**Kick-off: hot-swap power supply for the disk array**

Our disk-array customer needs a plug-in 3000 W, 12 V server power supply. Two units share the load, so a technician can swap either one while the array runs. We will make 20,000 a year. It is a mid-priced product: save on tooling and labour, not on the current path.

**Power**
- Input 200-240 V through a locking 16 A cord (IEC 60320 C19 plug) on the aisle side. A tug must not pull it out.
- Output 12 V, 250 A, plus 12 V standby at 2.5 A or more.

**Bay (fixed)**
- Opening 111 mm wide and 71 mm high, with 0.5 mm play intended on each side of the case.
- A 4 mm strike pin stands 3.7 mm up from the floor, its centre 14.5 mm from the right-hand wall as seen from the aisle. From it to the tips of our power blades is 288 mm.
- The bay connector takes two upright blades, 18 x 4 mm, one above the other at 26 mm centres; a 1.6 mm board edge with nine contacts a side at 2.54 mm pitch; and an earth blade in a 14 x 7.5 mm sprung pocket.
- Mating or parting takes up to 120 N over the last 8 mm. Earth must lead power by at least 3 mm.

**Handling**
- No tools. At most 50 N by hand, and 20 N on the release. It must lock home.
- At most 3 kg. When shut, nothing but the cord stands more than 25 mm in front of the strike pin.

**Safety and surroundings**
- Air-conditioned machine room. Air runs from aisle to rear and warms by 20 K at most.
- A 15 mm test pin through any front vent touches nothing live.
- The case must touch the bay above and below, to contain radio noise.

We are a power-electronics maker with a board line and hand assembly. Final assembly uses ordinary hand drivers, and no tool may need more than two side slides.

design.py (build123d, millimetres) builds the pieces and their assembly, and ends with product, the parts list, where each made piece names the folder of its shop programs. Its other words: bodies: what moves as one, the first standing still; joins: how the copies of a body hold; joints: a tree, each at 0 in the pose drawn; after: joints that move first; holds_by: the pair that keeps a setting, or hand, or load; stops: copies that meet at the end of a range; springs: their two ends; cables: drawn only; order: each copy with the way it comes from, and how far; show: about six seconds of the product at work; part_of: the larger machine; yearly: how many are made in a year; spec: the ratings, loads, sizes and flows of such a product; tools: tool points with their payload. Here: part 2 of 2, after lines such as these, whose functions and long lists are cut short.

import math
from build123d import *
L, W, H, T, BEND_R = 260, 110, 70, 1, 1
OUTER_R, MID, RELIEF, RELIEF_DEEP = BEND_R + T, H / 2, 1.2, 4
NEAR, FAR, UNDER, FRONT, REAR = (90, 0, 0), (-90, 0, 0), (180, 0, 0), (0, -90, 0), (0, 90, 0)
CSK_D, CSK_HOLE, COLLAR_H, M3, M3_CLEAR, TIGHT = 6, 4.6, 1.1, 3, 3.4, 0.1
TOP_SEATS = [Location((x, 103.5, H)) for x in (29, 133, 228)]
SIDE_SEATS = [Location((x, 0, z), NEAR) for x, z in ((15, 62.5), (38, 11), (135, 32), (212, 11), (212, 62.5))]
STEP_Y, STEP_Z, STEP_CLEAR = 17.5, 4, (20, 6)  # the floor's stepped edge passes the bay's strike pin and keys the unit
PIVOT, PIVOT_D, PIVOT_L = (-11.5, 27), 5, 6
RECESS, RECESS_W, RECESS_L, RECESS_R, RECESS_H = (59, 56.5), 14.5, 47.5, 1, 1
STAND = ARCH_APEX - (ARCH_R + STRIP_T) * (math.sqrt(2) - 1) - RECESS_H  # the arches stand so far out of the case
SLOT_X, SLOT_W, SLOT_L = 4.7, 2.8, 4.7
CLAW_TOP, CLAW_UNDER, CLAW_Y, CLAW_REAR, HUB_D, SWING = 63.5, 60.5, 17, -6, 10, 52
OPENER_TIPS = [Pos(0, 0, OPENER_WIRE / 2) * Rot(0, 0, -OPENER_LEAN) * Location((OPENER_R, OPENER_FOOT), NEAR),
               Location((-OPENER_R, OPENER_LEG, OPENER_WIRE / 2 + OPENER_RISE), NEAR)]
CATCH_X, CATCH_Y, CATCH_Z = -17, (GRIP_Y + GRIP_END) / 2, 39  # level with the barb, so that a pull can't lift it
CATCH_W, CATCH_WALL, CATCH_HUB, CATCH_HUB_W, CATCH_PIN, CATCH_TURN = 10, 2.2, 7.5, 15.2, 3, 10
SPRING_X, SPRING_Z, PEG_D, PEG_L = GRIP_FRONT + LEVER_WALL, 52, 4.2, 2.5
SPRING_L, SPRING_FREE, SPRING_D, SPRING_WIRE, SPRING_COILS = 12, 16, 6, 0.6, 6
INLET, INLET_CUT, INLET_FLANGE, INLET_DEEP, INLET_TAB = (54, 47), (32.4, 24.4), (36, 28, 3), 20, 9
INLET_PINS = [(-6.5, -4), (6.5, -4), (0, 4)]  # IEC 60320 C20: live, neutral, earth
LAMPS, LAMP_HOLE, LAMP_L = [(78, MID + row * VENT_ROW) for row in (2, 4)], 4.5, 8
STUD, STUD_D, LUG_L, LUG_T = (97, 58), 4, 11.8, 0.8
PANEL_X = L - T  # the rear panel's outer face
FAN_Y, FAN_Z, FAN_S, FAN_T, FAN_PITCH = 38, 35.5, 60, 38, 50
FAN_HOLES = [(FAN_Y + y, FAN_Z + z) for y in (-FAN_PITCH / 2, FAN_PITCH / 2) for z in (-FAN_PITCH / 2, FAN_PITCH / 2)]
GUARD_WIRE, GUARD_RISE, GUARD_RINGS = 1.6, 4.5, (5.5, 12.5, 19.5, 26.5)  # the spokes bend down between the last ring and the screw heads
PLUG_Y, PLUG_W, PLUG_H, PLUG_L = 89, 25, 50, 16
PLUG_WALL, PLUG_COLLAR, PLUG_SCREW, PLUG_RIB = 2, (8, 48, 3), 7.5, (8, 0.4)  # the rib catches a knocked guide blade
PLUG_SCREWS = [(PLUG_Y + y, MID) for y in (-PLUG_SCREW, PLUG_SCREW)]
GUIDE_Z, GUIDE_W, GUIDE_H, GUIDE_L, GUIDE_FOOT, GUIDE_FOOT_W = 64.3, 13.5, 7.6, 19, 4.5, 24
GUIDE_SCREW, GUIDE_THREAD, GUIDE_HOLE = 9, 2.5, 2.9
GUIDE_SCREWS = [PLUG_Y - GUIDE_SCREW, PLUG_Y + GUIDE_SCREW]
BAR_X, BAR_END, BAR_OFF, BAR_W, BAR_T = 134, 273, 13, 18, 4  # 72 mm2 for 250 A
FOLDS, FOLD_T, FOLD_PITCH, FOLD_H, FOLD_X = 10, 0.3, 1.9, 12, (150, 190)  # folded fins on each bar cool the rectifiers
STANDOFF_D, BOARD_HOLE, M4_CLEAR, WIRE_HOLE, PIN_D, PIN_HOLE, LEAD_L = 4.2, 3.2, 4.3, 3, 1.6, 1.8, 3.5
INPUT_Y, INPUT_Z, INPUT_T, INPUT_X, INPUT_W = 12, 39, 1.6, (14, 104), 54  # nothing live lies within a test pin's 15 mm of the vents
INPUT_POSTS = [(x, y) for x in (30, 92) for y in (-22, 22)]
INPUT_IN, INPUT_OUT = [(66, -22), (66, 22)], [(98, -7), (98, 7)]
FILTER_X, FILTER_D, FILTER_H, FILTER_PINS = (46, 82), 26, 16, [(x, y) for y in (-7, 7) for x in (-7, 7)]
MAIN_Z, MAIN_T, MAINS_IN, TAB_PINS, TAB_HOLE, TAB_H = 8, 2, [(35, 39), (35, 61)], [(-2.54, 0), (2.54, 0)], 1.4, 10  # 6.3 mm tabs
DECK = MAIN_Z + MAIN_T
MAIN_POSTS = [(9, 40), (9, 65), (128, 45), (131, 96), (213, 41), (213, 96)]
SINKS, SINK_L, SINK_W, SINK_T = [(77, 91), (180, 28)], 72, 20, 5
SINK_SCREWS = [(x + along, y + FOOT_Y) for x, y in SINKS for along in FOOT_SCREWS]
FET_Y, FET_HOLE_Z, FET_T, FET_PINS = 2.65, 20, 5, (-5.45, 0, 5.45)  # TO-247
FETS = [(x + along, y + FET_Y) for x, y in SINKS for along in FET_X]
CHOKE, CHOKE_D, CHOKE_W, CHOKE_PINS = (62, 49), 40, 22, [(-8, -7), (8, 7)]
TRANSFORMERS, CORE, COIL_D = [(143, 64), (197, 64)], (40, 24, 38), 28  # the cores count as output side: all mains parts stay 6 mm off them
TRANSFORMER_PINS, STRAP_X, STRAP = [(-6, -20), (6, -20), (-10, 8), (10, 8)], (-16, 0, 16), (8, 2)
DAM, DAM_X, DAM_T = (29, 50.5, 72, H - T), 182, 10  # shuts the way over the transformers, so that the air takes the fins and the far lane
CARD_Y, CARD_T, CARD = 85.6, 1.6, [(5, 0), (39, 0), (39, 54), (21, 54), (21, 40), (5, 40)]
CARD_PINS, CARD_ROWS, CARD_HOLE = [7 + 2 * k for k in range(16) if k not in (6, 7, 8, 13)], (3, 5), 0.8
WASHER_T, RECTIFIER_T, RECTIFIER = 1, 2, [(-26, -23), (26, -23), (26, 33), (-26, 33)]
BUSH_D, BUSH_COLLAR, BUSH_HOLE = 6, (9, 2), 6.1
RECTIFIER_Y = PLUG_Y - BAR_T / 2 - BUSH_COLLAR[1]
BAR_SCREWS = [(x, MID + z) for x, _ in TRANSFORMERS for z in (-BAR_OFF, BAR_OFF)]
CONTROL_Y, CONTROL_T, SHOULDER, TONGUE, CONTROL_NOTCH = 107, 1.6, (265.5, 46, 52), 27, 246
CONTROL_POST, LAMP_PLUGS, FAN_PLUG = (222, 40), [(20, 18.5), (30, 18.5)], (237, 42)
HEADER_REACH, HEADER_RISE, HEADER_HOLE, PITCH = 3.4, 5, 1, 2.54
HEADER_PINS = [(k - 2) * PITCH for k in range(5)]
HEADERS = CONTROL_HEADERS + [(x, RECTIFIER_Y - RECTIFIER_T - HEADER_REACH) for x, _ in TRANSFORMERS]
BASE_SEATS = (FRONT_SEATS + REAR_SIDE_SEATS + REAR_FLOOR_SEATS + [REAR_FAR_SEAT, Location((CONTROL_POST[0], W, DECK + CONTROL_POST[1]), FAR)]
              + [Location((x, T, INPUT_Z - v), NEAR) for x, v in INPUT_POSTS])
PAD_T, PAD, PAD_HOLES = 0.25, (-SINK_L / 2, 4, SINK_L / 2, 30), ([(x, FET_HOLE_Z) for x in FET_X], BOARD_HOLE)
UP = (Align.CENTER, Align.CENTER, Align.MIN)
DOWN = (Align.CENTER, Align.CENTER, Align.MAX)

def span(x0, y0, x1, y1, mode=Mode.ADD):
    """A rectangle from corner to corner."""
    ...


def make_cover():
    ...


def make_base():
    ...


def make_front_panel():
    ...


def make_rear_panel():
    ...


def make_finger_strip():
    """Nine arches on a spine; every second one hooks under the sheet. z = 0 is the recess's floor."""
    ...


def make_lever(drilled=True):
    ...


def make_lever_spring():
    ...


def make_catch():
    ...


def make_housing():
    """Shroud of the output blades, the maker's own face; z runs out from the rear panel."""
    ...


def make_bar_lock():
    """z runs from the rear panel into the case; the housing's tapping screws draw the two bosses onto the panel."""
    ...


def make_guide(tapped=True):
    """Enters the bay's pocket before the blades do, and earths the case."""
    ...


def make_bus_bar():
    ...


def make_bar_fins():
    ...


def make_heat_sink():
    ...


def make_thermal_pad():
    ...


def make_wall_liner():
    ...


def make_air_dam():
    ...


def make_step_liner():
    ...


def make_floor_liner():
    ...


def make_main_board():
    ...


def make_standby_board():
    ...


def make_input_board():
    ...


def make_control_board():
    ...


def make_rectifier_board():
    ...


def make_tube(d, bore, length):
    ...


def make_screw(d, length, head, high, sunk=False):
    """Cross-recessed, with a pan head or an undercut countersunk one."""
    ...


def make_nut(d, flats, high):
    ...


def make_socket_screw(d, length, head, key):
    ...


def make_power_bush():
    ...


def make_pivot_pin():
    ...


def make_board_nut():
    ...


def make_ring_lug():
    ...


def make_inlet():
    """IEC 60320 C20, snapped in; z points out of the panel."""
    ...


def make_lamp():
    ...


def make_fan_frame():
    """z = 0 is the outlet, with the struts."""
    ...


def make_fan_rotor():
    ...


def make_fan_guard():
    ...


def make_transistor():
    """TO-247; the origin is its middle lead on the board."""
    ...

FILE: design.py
def make_toroid(d, thick, pins, upright):
    """A wound ring on a phenolic plate."""
    with BuildPart() as ring:
        add(make_tube(d, d / 3, thick))
        fillet(ring.edges().filter_by(GeomType.CIRCLE), d / 9)
    with BuildPart() as choke:
        add(ring.part.moved(Location((0, thick / 2, d / 2 + 1), NEAR) if upright else Pos(0, 0, 1.4)))
        Box(20, 18, 1.6, align=UP)
        with Locations(*pins):
            Cylinder(PIN_D / 2, LEAD_L, align=DOWN)
    return choke.part

def make_transformer_core():
    with BuildPart() as core:
        with Locations((0, 0, 2)):
            Box(*CORE, align=UP)
        with Locations((0, 0, 7)):
            Box(COIL_D, CORE[1], CORE[2] - 10, align=UP, mode=Mode.SUBTRACT)
        with BuildSketch():  # the bobbin's foot, whose rail takes the primary's pins away from the core
            Rectangle(COIL_D, COIL_D)
            span(TRANSFORMER_PINS[0][0] - 2, TRANSFORMER_PINS[0][1] - 2, TRANSFORMER_PINS[1][0] + 2, 0)
        extrude(amount=2)
        with Locations(*TRANSFORMER_PINS):
            Cylinder(PIN_D / 2, LEAD_L, align=DOWN)
    return core.part


def make_transformer_coil():
    """The winding, with the three copper straps of its secondary."""
    with BuildPart() as coil:
        with Locations((0, 0, 7)):
            Cylinder(COIL_D / 2 - 0.1, CORE[2] - 10, align=UP)
        with BuildSketch(Plane.XZ.offset(-CORE[1] / 2 - 1)), Locations(*[(x, MID - DECK) for x in STRAP_X]):
            SlotOverall(*STRAP)
        extrude(amount=TRANSFORMERS[0][1] + CORE[1] / 2 - RECTIFIER_Y - 0.5)
        with BuildSketch(Plane.XY.offset(MID - DECK - 0.5)):
            for side in (-1, 1):
                span(side * 6, 8, side * (COIL_D / 2 - 0.2), CORE[1] / 2 + 2)
        extrude(amount=1)
    return coil.part


def make_header():
    with BuildPart() as header:
        with BuildSketch(*[Plane.YZ.offset(x) for x in HEADER_PINS]):
            span(-0.32, -LEAD_L, 0.32, HEADER_RISE + 0.32)
            span(0, HEADER_RISE - 0.32, HEADER_REACH + RECTIFIER_T + 0.4, HEADER_RISE + 0.32)
        extrude(amount=0.32, both=True)
        with BuildSketch():
            span(HEADER_PINS[0] - 1.27, -1.27, HEADER_PINS[-1] + 1.27, HEADER_REACH)
        extrude(amount=2.5)
    return header.part


def make_card_header():
    with BuildPart() as header:
        with BuildSketch(*[Plane.YZ.offset(x) for x in CARD_PINS]):
            for row in CARD_ROWS:
                span(row - 0.25, -LEAD_L, row + 0.25, row + 0.25)
                span(-CARD_T - 0.8, row - 0.25, row, row + 0.25)
        extrude(amount=0.25, both=True)
        with BuildSketch():
            span(CARD_PINS[0] - 1, 0, CARD_PINS[-1] + 1, CARD_ROWS[1] + 1)
        extrude(amount=2)
    return header.part


if __name__ == "__main__":
    case = Pos(0, 0, STAND)
    on_front = lambda y, z, x=0: case * Plane((x, y, z), (0, -1, 0), (-1, 0, 0)).location
    on_rear = lambda y, z, x=PANEL_X: case * Plane((x, y, z), (0, 1, 0), (1, 0, 0)).location
    on_input = case * Location((0, INPUT_Y, INPUT_Z), FAR)
    on_control = case * Location((0, CONTROL_Y, DECK), NEAR)
    on_rectifiers = [case * Location((x, RECTIFIER_Y, MID), NEAR) for x, _ in TRANSFORMERS]
    bar_seats = [case * Location((x, PLUG_Y + BAR_T / 2, z), FAR) for x, z in BAR_SCREWS]
    on_fan, on_stud = on_rear(FAN_Y, FAN_Z, PANEL_X - T - FAN_T), on_rear(*STUD, 0) * Rot(0, 0, 180)
    strip, pin, sink, pad, bar = make_finger_strip(), make_pivot_pin(), make_heat_sink(), make_thermal_pad(), make_bus_bar()
    fet, core, coil, rectifier, header, lamp = make_transistor(), make_transformer_core(), make_transformer_coil(), make_rectifier_board(), make_header(), make_lamp()
    filter_choke = make_toroid(FILTER_D, FILTER_H, FILTER_PINS, False)
    case_screw, m3x6, m3x8, m3x10 = make_screw(3, 5, CSK_D, 0.9, True), *[make_screw(3, length, 5.6, 2.4) for length in (6, 8, 10)]

    m25x5, m4x10, tapping = make_screw(2.5, 5, 5, 2.1), make_socket_screw(4, 10, 7, 3), make_screw(2.9, 13, 5.5, 2.4)
    fan_screw = make_screw(4.2, 13, 8, 3.1)
    floor_post, wall_post, fins = make_tube(STANDOFF_D, M3, MAIN_Z), make_nut(M3, 5.5, INPUT_Y - 2 * T), make_bar_fins()
    bush, cone_washer = make_power_bush(), make_tube(9, M4_CLEAR, WASHER_T)
    assembly = Compound(children=[
        case * make_base(),  # Base-1
        case * make_cover(),  # Cover-1
        case * make_front_panel(),  # Front panel-1
        case * make_rear_panel(),  # Rear panel-1
        *[case * seat * case_screw for seat in BASE_SEATS + TOP_SEATS + SIDE_SEATS],  # Case screw
        *[case * place * strip for place in (Location((*RECESS, RECESS_H), UNDER), Location((*RECESS, H - RECESS_H)))],  # Finger strip
        *[case * place * pin for place in (Location(PIVOT), Location((*PIVOT, H), UNDER))],  # Pivot pin
        case * make_lever(),  # Lever-1
        case * Location((*PIVOT, CLAW_TOP)) * make_lever_spring(),  # Lever spring-1
        case * Location((0, CATCH_Y, 0)) * make_catch(),  # Catch-1
        case * Location((CATCH_X, CATCH_Y - 10, CATCH_Z), FAR) * make_tube(CATCH_PIN, 1.8, 20),  # Catch pin-1

        case * Location((SPRING_X, CATCH_Y, SPRING_Z), REAR) * make_tube(SPRING_D, SPRING_D - 2 * SPRING_WIRE, SPRING_L),  # Catch spring-1
        on_front(*INLET) * make_inlet(),  # Mains inlet-1
        *[on_front(y, z) * lamp for y, z in LAMPS],  # Status lamp
        on_stud * make_tube(STUD_D, 0, 10),  # Earth stud-1
        on_stud * Pos(0, 0, T) * make_ring_lug(),  # Earth lug-1
        on_stud * Pos(0, 0, T + LUG_T + WASHER_T) * make_nut(4, 7, 5),  # Earth nut-1
        on_fan * make_fan_frame(),  # Fan frame-1
        on_fan * make_fan_rotor(),  # Fan rotor-1
        on_rear(FAN_Y, FAN_Z) * make_fan_guard(),  # Fan guard-1
        *[on_rear(y, z, PANEL_X + GUARD_WIRE) * fan_screw for y, z in FAN_HOLES],  # Fan screw
        on_rear(PLUG_Y, MID) * make_housing(),  # Connector housing-1
        on_front(PLUG_Y, MID, PANEL_X - T) * make_bar_lock(),  # Bar lock-1
        *[on_rear(y, z, PANEL_X + PLUG_WALL) * tapping for y, z in PLUG_SCREWS],  # Housing screw
        on_rear(PLUG_Y, GUIDE_Z) * make_guide(),  # Guide blade-1
        *[on_front(y, GUIDE_Z, PANEL_X - T) * m25x5 for y in GUIDE_SCREWS],  # Guide screw
        case * Location((0, 0, T)) * make_floor_liner(),  # Floor liner-1
        case * Location((0, 0, STEP_Z + T)) * make_step_liner(),  # Step liner-1
        case * Location((0, 2 * T, INPUT_Z), FAR) * make_wall_liner(),  # Wall liner-1
        case * Plane.YZ.offset(DAM_X).location * make_air_dam(),  # Air dam-1
        *[case * Location(place) * floor_post for place in MAIN_POSTS],  # Floor standoff
        *[on_input * Pos(x, y, 2 * T - INPUT_Y) * wall_post for x, y in INPUT_POSTS],  # Wall standoff
        on_input * make_input_board(),  # Input board-1
        *[on_input * Pos(x, 0, INPUT_T) * filter_choke for x in FILTER_X],  # Filter choke
        case * Location((0, 0, MAIN_Z)) * make_main_board(),  # Main board-1
        *[on_input * Pos(x, y, INPUT_T) * m3x6 for x, y in INPUT_POSTS],  # Board screw
        *[case * Location((x, y, DECK)) * m3x6 for x, y in MAIN_POSTS],  # Board screw
        *[case * Location((x, y, DECK)) * sink for x, y in SINKS],  # Heat sink
        *[case * Location((x, y + PAD_T, DECK), NEAR) * pad for x, y in SINKS],  # Thermal pad
        *[case * Location((x, y, DECK)) * fet for x, y in FETS],  # Power transistor
        *[case * Location((x, y - FET_Y + PAD_T + FET_T, DECK + FET_HOLE_Z), FAR) * m3x10 for x, y in FETS],  # Transistor screw
        *[case * Location((x, y, MAIN_Z), UNDER) * m3x8 for x, y in SINK_SCREWS],  # Sink screw
        case * Location((*CHOKE, DECK)) * make_toroid(CHOKE_D, CHOKE_W, CHOKE_PINS, True),  # Boost choke-1
        *[case * Location((x, y, DECK)) * core for x, y in TRANSFORMERS],  # Transformer core
        *[case * Location((x, y, DECK)) * coil for x, y in TRANSFORMERS],  # Transformer winding
        *[place * rectifier for place in on_rectifiers],  # Rectifier board
        *[place * Pos(0, v) * bush for place in on_rectifiers for v in (-BAR_OFF, BAR_OFF)],  # Power bush
        *[case * Location((0, PLUG_Y + side * BAR_T / 2, MID + side * BAR_OFF), way) * bar for side, way in ((-1, FAR), (1, NEAR))],  # Bus bar
        *[case * Plane((FOLD_X[0], PLUG_Y + BAR_T / 2, MID + z - (FOLDS - 1) * FOLD_PITCH / 2), (0, 0, 1), (0, 1, 0)).location * fins for z in (-BAR_OFF, BAR_OFF)],  # Bar fins
        *[place * cone_washer for place in bar_seats + [on_stud * Pos(0, 0, T + LUG_T)]],  # Spring washer
        *[seat * Pos(0, 0, WASHER_T) * m4x10 for seat in bar_seats],  # Bar screw
        case * Location((0, CARD_Y, DECK), NEAR) * make_standby_board(),  # Standby board-1
        case * Location((0, CARD_Y, DECK)) * make_card_header(),  # Standby header-1
        on_control * make_control_board(),  # Control board-1
        on_control * Pos(CONTROL_POST) * make_board_nut(),  # Board nut-1
        *[case * Location((x, y, DECK)) * header for x, y in HEADERS],  # Pin header
    ])


def copies(name, last, first=1):
    return [f"{name}-{k}" for k in range(first, last + 1)]


def put(names, way=None, travel=15):
    return {"put": names, "from": way, "travel": travel} if way else {"put": names}


def hook_in(name, floor, out):
    """A finger strip is tilted, hooked into one row of slots, and pressed over into the other."""
    at = point(RECESS[0] - SLOT_X + SLOT_W / 2, RECESS[1], floor + 6 * out)
    return {"put": [name], "turn": {"at": at, "axis": [0, -out, 0], "angle": 10}, "path": [[-2.5, 0, 0], [0, 0, 5 * out]]}


def made(folder, material, finish, **more):
    return {"folder": folder, "material": material, "finish": finish, **more}


def bought(name, material, finish, grams, **more):
    return {"bought": name, "material": material, "finish": finish, "grams": grams, **more}


def point(x, y, z):
    return [x, y, z + STAND]


def wire(d, colour, *points):
    return {"d": d, "finish": f"{colour} plastic", "through": [["case", point(*at), way] for at, way in points]}


X, Y, Z, NX, NY, NZ = [1, 0, 0], [0, 1, 0], [0, 0, 1], [-1, 0, 0], [0, -1, 0], [0, 0, -1]
SHEET, FAN = "galvanised steel DX51D", "fan 60 x 38 12 V 25 W 65 CFM 650 Pa"
TRANSFORMER = "resonant transformer PQ40, 16:1+1, triple-insulated primary, leakage 12 uH, 200 V to 12 V at 103 kHz, 1500 W, loss 12 W"
TAB_END = INLET_DEEP - INLET_FLANGE[2] + 3 + INLET_TAB
INLET_TABS = [(TAB_END, INLET[0] - u, INLET[1] + v) for u, v in INLET_PINS]
INPUT_FACE, CONTROL_FACE, PLUG_RISE = INPUT_Y + INPUT_T, CONTROL_Y - CONTROL_T, 2.5
AISLE, OVER = 34, 63  # wires run between filter and boost choke, and over the bus bars
OPENER_ENDS = [point(*(Location((*PIVOT, CLAW_TOP)) * tip).position) for tip in OPENER_TIPS]

product = {
    "name": "Hot-swap server power supply, 3000 W, 12 V",
    "yearly": 20000,
    "part_of": "disk array",
    "pieces": {
        "Base": made("base", SHEET, "zinc steel"),
        "Cover": made("cover", SHEET, "zinc steel"),
        "Front panel": made("front_panel", SHEET, "zinc steel"),
        "Rear panel": made("rear_panel", SHEET, "zinc steel"),
        "Finger strip": made("finger_strip", "stainless spring steel 301", "nickel", flexible=True),  # strained 0.5% when pressed flush
        "Lever": made("lever", "PA6-GF30 V0", "black plastic"),
        "Lever spring": made("lever_spring", "stainless spring steel 301", "stainless steel", flexible=True),
        "Catch": made("catch", "PC-ABS V0", "#c0281e plastic"),
        "Catch spring": made("catch_spring", "stainless steel 304", "stainless steel"),
        "Connector housing": made("housing", "PBT-GF30 V0", "black plastic"),
        "Guide blade": made("guide", "zinc", "nickel", threads=[{"male": False, "d": GUIDE_THREAD, "pitch": 0.45, "from": [x, 0, 0], "to": [x, 0, GUIDE_FOOT]} for x in (-GUIDE_SCREW, GUIDE_SCREW)]),
        "Bus bar": made("bus_bar", "copper", "silver"),
        "Bar lock": made("bar_lock", "PBT-GF30 V0", "black plastic"),
        "Bar fins": made("bar_fins", "copper", "copper"),
        "Air dam": made("air_dam", "silicone", "dark grey rubber"),  # a self-adhesive, flame-retardant sponge
        "Heat sink": made("heat_sink", "aluminium 6063-T6", "aluminium"),
        "Thermal pad": made("thermal_pad", "silicone", "grey rubber"),  # ceramic-filled, on glass cloth
        "Floor liner": made("floor_liner", "PC V0", "white plastic", flexible=True),
        "Step liner": made("step_liner", "PC V0", "white plastic", flexible=True),
        "Wall liner": made("wall_liner", "PC V0", "white plastic", flexible=True),
        "Input board": made("input_board", "FR4", "green"),
        "Main board": made("main_board", "FR4", "green"),
        "Standby board": made("standby_board", "FR4", "green"),
        "Rectifier board": made("rectifier_board", "FR4", "green"),
        "Control board": made("control_board", "FR4", "green"),
        "Mains inlet": bought("IEC appliance inlet C20, 16 A 250 V, snap-in, 1 mm panel, with V-Lock cord latch", "PA6 V0", "black plastic", 18),
        "Status lamp": bought("panel LED 3 mm green 2 V 10 mA, in a snap-in holder", "PC", "green plastic", 0.5),
        "Fan frame": bought(FAN, "pbt, glass-filled", "black plastic", 75),
        "Fan rotor": bought(FAN, "pbt, glass-filled", "dark grey plastic", 55),
        "Fan guard": bought("wire finger guard 60 mm", "steel", "nickel", 10),
        "Filter choke": bought("common-mode choke 2 x 1.5 mH 20 A, loss 2 W", "copper on ferrite", "copper", 35),
        "Boost choke": bought("boost choke 250 uH 20 A, loss 14 W", "copper on powder core", "copper", 140),
        "Transformer core": bought(TRANSFORMER, "ferrite", "dark grey plastic", 100),  # with the bobbin, whose pins are what is soldered
        "Transformer winding": bought(TRANSFORMER, "copper", "copper", 75),
        "Power transistor": bought("MOSFET TO-247 900 V 36 A, loss 8 W", "epoxy on copper", "black plastic", 6),  # the mean of 4 to 14 W
        "Pin header": bought("pin header 1 x 5, 2.54 mm, right angle", "brass", "black plastic", 0.7),
        "Standby header": bought("pin header 2 x 16, 2 mm, right angle, 8 pins left out", "brass", "black plastic", 1.3),
        # Machine screws without a lock nut or spring washer carry a locking patch; spring pin, stud and standoffs are plain
        "Case screw": bought("undercut countersunk screw M3 x 5, cross recess", "steel", "nickel", 0.35,
                             threads=[{"male": True, "d": 3, "pitch": 0.5, "from": [0, 0, -0.9], "to": [0, 0, -5]}]),
        "Pivot pin": bought("self-clinching pin 5 x 6, knurled head", "steel", "nickel", 1.2),
        "Catch pin": bought("slotted spring pin ISO 8752 3 x 20", "spring steel", "blackened steel", 0.7),
        "Power bush": bought("solder-in power bush M4, collar 9 x 2, 130 A", "copper, tinned", "tin", 1.2,
                             threads=[{"male": False, "d": 4, "pitch": 0.7, "from": [0, 0, -BUSH_COLLAR[1]], "to": [0, 0, RECTIFIER_T]}]),
        "Spring washer": bought("conical spring washer DIN 6796 M4", "spring steel", "zinc steel", 0.4),  # pressed flat
        "Board nut": bought("solder-on spacer M3 x 2", "brass", "tin", 0.4, threads=[{"male": False, "d": M3, "pitch": 0.5, "from": [0, 0, -2], "to": [0, 0, CONTROL_T]}]),
        "Earth lug": bought("crimp ring terminal M4, serrated, 1.5-2.5 mm2", "copper, tinned", "tin", 0.8),
        "Earth stud": {"bought": "STUD M4x10"},
        "Earth nut": {"bought": "ISO10511 M4"},
        "Floor standoff": {"bought": "STANDOFF M3x8"},
        "Wall standoff": bought("hexagonal spacer M3 x 10, tapped through", "brass", "brass", 1.8,
                                threads=[{"male": False, "d": M3, "pitch": 0.5, "from": [0, 0, 0], "to": [0, 0, INPUT_Y - 2 * T]}]),
        "Board screw": {"bought": "ISO7045 M3x6"},
        "Sink screw": {"bought": "ISO7045 M3x8"},
        "Transistor screw": {"bought": "ISO7045 M3x10"},
        "Fan screw": {"bought": "TAPPING 4.2x13"},
        "Guide screw": {"bought": "ISO7045 M2.5x5"},
        "Housing screw": {"bought": "TAPPING 2.9x13"},
        "Bar screw": {"bought": "ISO4762 M4x10"},
    },
    "bodies": {"case": ["Base-1"], "lever": ["Lever-1", "Catch pin-1"], "catch": ["Catch-1"], "rotor": ["Fan rotor-1"]},
    "joins": [
        *[[name, "Base-1", "press"] for name in copies("Floor standoff", 6) + ["Pivot pin-1"]],
        *[[name, "Front panel-1", "snap"] for name in copies("Status lamp", 2) + ["Mains inlet-1"]],
        ["Pivot pin-2", "Cover-1", "press"], ["Catch pin-1", "Lever-1", "press"], ["Earth stud-1", "Front panel-1", "press"],
        ["Finger strip-1", "Base-1", "snap"], ["Finger strip-2", "Cover-1", "snap"],
        *[[f"{where} liner-1", "Base-1", "glue"] for where in ("Floor", "Step", "Wall")], ["Air dam-1", "Cover-1", "glue"],
        *[[name, "Main board-1", "glue"] for name in copies("Transformer core", 2) + ["Boost choke-1"]],
        *[[name, "Input board-1", "glue"] for name in copies("Filter choke", 2)],
        *[[name, "Main board-1", "solder"] for name in copies("Power transistor", 8) + copies("Transformer core", 2) + copies("Pin header", 6) + ["Boost choke-1", "Standby header-1"]],
        *[[name, "Control board-1", "solder"] for name in copies("Pin header", 4) + ["Board nut-1"]], ["Standby header-1", "Standby board-1", "solder"],
        *[[name, "Input board-1", "solder"] for name in copies("Filter choke", 2)],
        *[[name, f"Rectifier board-{k}", "solder"] for k in (1, 2) for name in [f"Transformer winding-{k}", f"Pin header-{k + 4}", *copies("Power bush", 2 * k, 2 * k - 1)]],
        *[[f"Bar fins-{k}", f"Bus bar-{k}", "solder"] for k in (1, 2)],
    ],
    "joints": [
        {"name": "lever", "type": "hinge", "on": "case", "moves": "lever", "at": point(*PIVOT, MID), "axis": Z, "range": [0, SWING],
         "after": {"catch": CATCH_TURN}, "holds_by": ["Catch-1", "Front panel-1"]},  # pressed only to open; on closing its ramp lifts the catch
        {"name": "catch", "type": "hinge", "on": "lever", "moves": "catch", "at": point(CATCH_X, CATCH_Y, CATCH_Z), "axis": NY, "range": [0, CATCH_TURN]},
        {"name": "fan", "type": "hinge", "on": "case", "moves": "rotor", "at": point(PANEL_X, FAN_Y, FAN_Z), "axis": X},
    ],
    "stops": [{"joint": "lever", "at": at, "between": ["Lever-1", name]} for at, name in ((0, "Front panel-1"), (SWING, "Base-1"))]
    + [{"joint": "catch", "at": at, "between": ["Catch-1", "Lever-1"]} for at in (0, CATCH_TURN)],
    "springs": [{"copy": "Catch spring-1", "from": ["lever", point(SPRING_X, CATCH_Y, SPRING_Z)], "to": ["catch", point(SPRING_X + SPRING_L, CATCH_Y, SPRING_Z)]},
                {"copy": "Lever spring-1", "from": ["case", OPENER_ENDS[0]], "to": ["lever", OPENER_ENDS[1]]}],
    "cables": [  # mains wires leave the input board with insulated receptacles, the earth is green and yellow, and the fan's cable has four cores
        *[wire(3, colour, (tab, X), ((38, AISLE, INPUT_Z - v), NY), ((x, INPUT_FACE, INPUT_Z - v), NY))
          for colour, tab, (x, v) in zip(("brown", "blue"), INLET_TABS, INPUT_IN)],
        wire(3, "green", (INLET_TABS[2], X), ((22, 73, OVER), NX), ((T + 2.1, STUD[0] - LUG_L, STUD[1]), Y)),
        *[wire(3, colour, ((x, INPUT_FACE, INPUT_Z - v), Y), ((90, AISLE, INPUT_Z - v), NX), ((42, AISLE, INPUT_Z - v), NX), ((*tab, DECK + TAB_H), NZ))
          for colour, (x, v), tab in zip(("brown", "blue"), INPUT_OUT, MAINS_IN)],
        *[wire(1, colour, ((LAMP_L + 3, y + side * 1.27, z), X), ((15, CARD_Y + 8, z + 7), Y), ((x - side, CONTROL_FACE - PLUG_RISE, DECK + v + 4), NZ))
          for (y, z), (x, v) in zip(LAMPS, LAMP_PLUGS) for colour, side in (("black", 1), ("red", -1))],
        wire(2.5, "black", ((FAN_PLUG[0], FAN_Y + FAN_S / 2, FAN_Z), Y), ((FAN_PLUG[0], PLUG_Y, OVER), Y),
             ((FAN_PLUG[0], CONTROL_FACE - PLUG_RISE, DECK + FAN_PLUG[1] + 4), NZ)),
    ],
    "order": [
        put(["Base-1"]),
        put(copies("Floor standoff", 6) + ["Pivot pin-1"], NZ), hook_in("Finger strip-1", RECESS_H, -1),
        put(["Floor liner-1", "Step liner-1"], Z, 10), put(["Wall liner-1"], Y),
        {"group": "filter", "steps": [put(["Input board-1"]), put(copies("Filter choke", 2), Y), put(copies("Wall standoff", 4), NY), put(copies("Board screw", 4), Y)]},
        {"put": ["@filter"], "path": [[0, 10, 0], [0, 0, 70]]}, put(copies("Case screw", 14, 11), NY),
        {"group": "front", "steps": [put(["Front panel-1"]), put(["Earth stud-1"] + copies("Status lamp", 2), NX), put(["Earth lug-1"], X),
                                     put(["Spring washer-5"], X), put(["Earth nut-1"], X)]},
        put(["@front"], Z, 75), put(copies("Case screw", 2), NY), put(copies("Case screw", 4, 3), Y),
        *[{"group": f"sink {k}", "steps": [put([f"Heat sink-{k}"]), put([f"Thermal pad-{k}"], Y), put(copies("Power transistor", 4 * k, 4 * k - 3), Y),
                                           put(copies("Transistor screw", 4 * k, 4 * k - 3), Y)]} for k in (1, 2)],
        *[{"group": f"output {k}", "steps": [put([f"Rectifier board-{k}"]), put(copies("Power bush", 2 * k, 2 * k - 1), Y), put([f"Pin header-{k + 4}"], NY),
                                             put([f"Transformer core-{k}", f"Transformer winding-{k}"], NY)]} for k in (1, 2)],

        *[{"group": f"bar {k}", "steps": [put([f"Bus bar-{k}"]), put([f"Bar fins-{k}"], Y)]} for k in (1, 2)],
        {"group": "standby", "steps": [put(["Standby board-1"]), put(["Standby header-1"], Y)]},
        {"group": "control", "steps": [put(["Control board-1"]), put(["Board nut-1"], Y), put(copies("Pin header", 4), NY)]},
        {"group": "converter", "steps": [
            put(["Main board-1"]), put(["@sink 1"], Z), put(["@sink 2"], Z), put(copies("Sink screw", 4), NZ), put(["Boost choke-1"], Z),
            put(["@standby"], Z), put(["@output 1"], Z), put(["@output 2"], Z), put(["@bar 1"], Y, 30), put(["@bar 2"], Y, 30),
            put(copies("Spring washer", 4), Y), put(copies("Bar screw", 4), Y), put(["Bar lock-1"], NY, 30), put(["@control"], Z, 60)]},
        {"put": ["@converter"], "path": [[0, 0, 4.5], [L, 0, 0]]}, put(copies("Board screw", 10, 5), Z, H), put(["Case screw-10"], Y), put(["Mains inlet-1"], NX, 35),
        {"group": "rear", "steps": [put(["Rear panel-1"]), put(["Fan frame-1", "Fan rotor-1"], NX), put(["Fan guard-1"], X), put(copies("Fan screw", 4), X)]},
        put(["@rear"], X, 45), put(copies("Case screw", 6, 5), NY), put(copies("Case screw", 8, 7), NZ), put(["Case screw-9"], Y),
        put(["Connector housing-1"], X, 25), put(copies("Housing screw", 2), X, 30),  # only now are the bar screws tightened
        {"group": "handle", "steps": [put(["Lever-1"]), put(["Lever spring-1"], Z), put(["Catch spring-1"], X, 25), put(["Catch-1"], X, 35), put(["Catch pin-1"], Y, 25)]},
        {"put": ["@handle"], "path": [[0, 0, 5], [-40, 0, 0]]},
        {"group": "lid", "steps": [put(["Cover-1"]), put(["Pivot pin-2"], Z), hook_in("Finger strip-2", H - RECESS_H, 1), put(["Air dam-1"], NZ),
                                   put(["Guide blade-1"], X), put(copies("Guide screw", 2), NX)]},

        put(["@lid"], Z, 75), put(copies("Case screw", 17, 15), Z), put(copies("Case screw", 22, 18), NY),
    ],
    "show": [{"move": {"catch": CATCH_TURN}, "seconds": 0.5}, {"move": {"lever": SWING}, "seconds": 1}, {"move": {"lever": 0}, "seconds": 1.2},
             {"move": {"catch": 0}, "seconds": 0.3}, {"light": True, "seconds": 0.5}, {"move": {"fan": 1800}, "seconds": 2.5, "steady": True}],
    "spec": {
        "volts": 230, "watts": 3000, "grams": 2630, "size": [311, W, 72],
        "loads": [{"joint": "lever", "newtons": 50}, {"on": "Mains inlet-1", "newtons": 60, "way": X}],
        "mates": [["Mains inlet-1", "C20"], ["Rear panel-1", "fan 60 seat"]],
        "swap": {"pull": NX, "grip": "Lever-1", "release": "catch", "tools": False},
        "air": {"in": X, "watts": 200, "rise": 15},
        "amps": {"Bus bar-1": 250, "Bus bar-2": 250},
    },
}
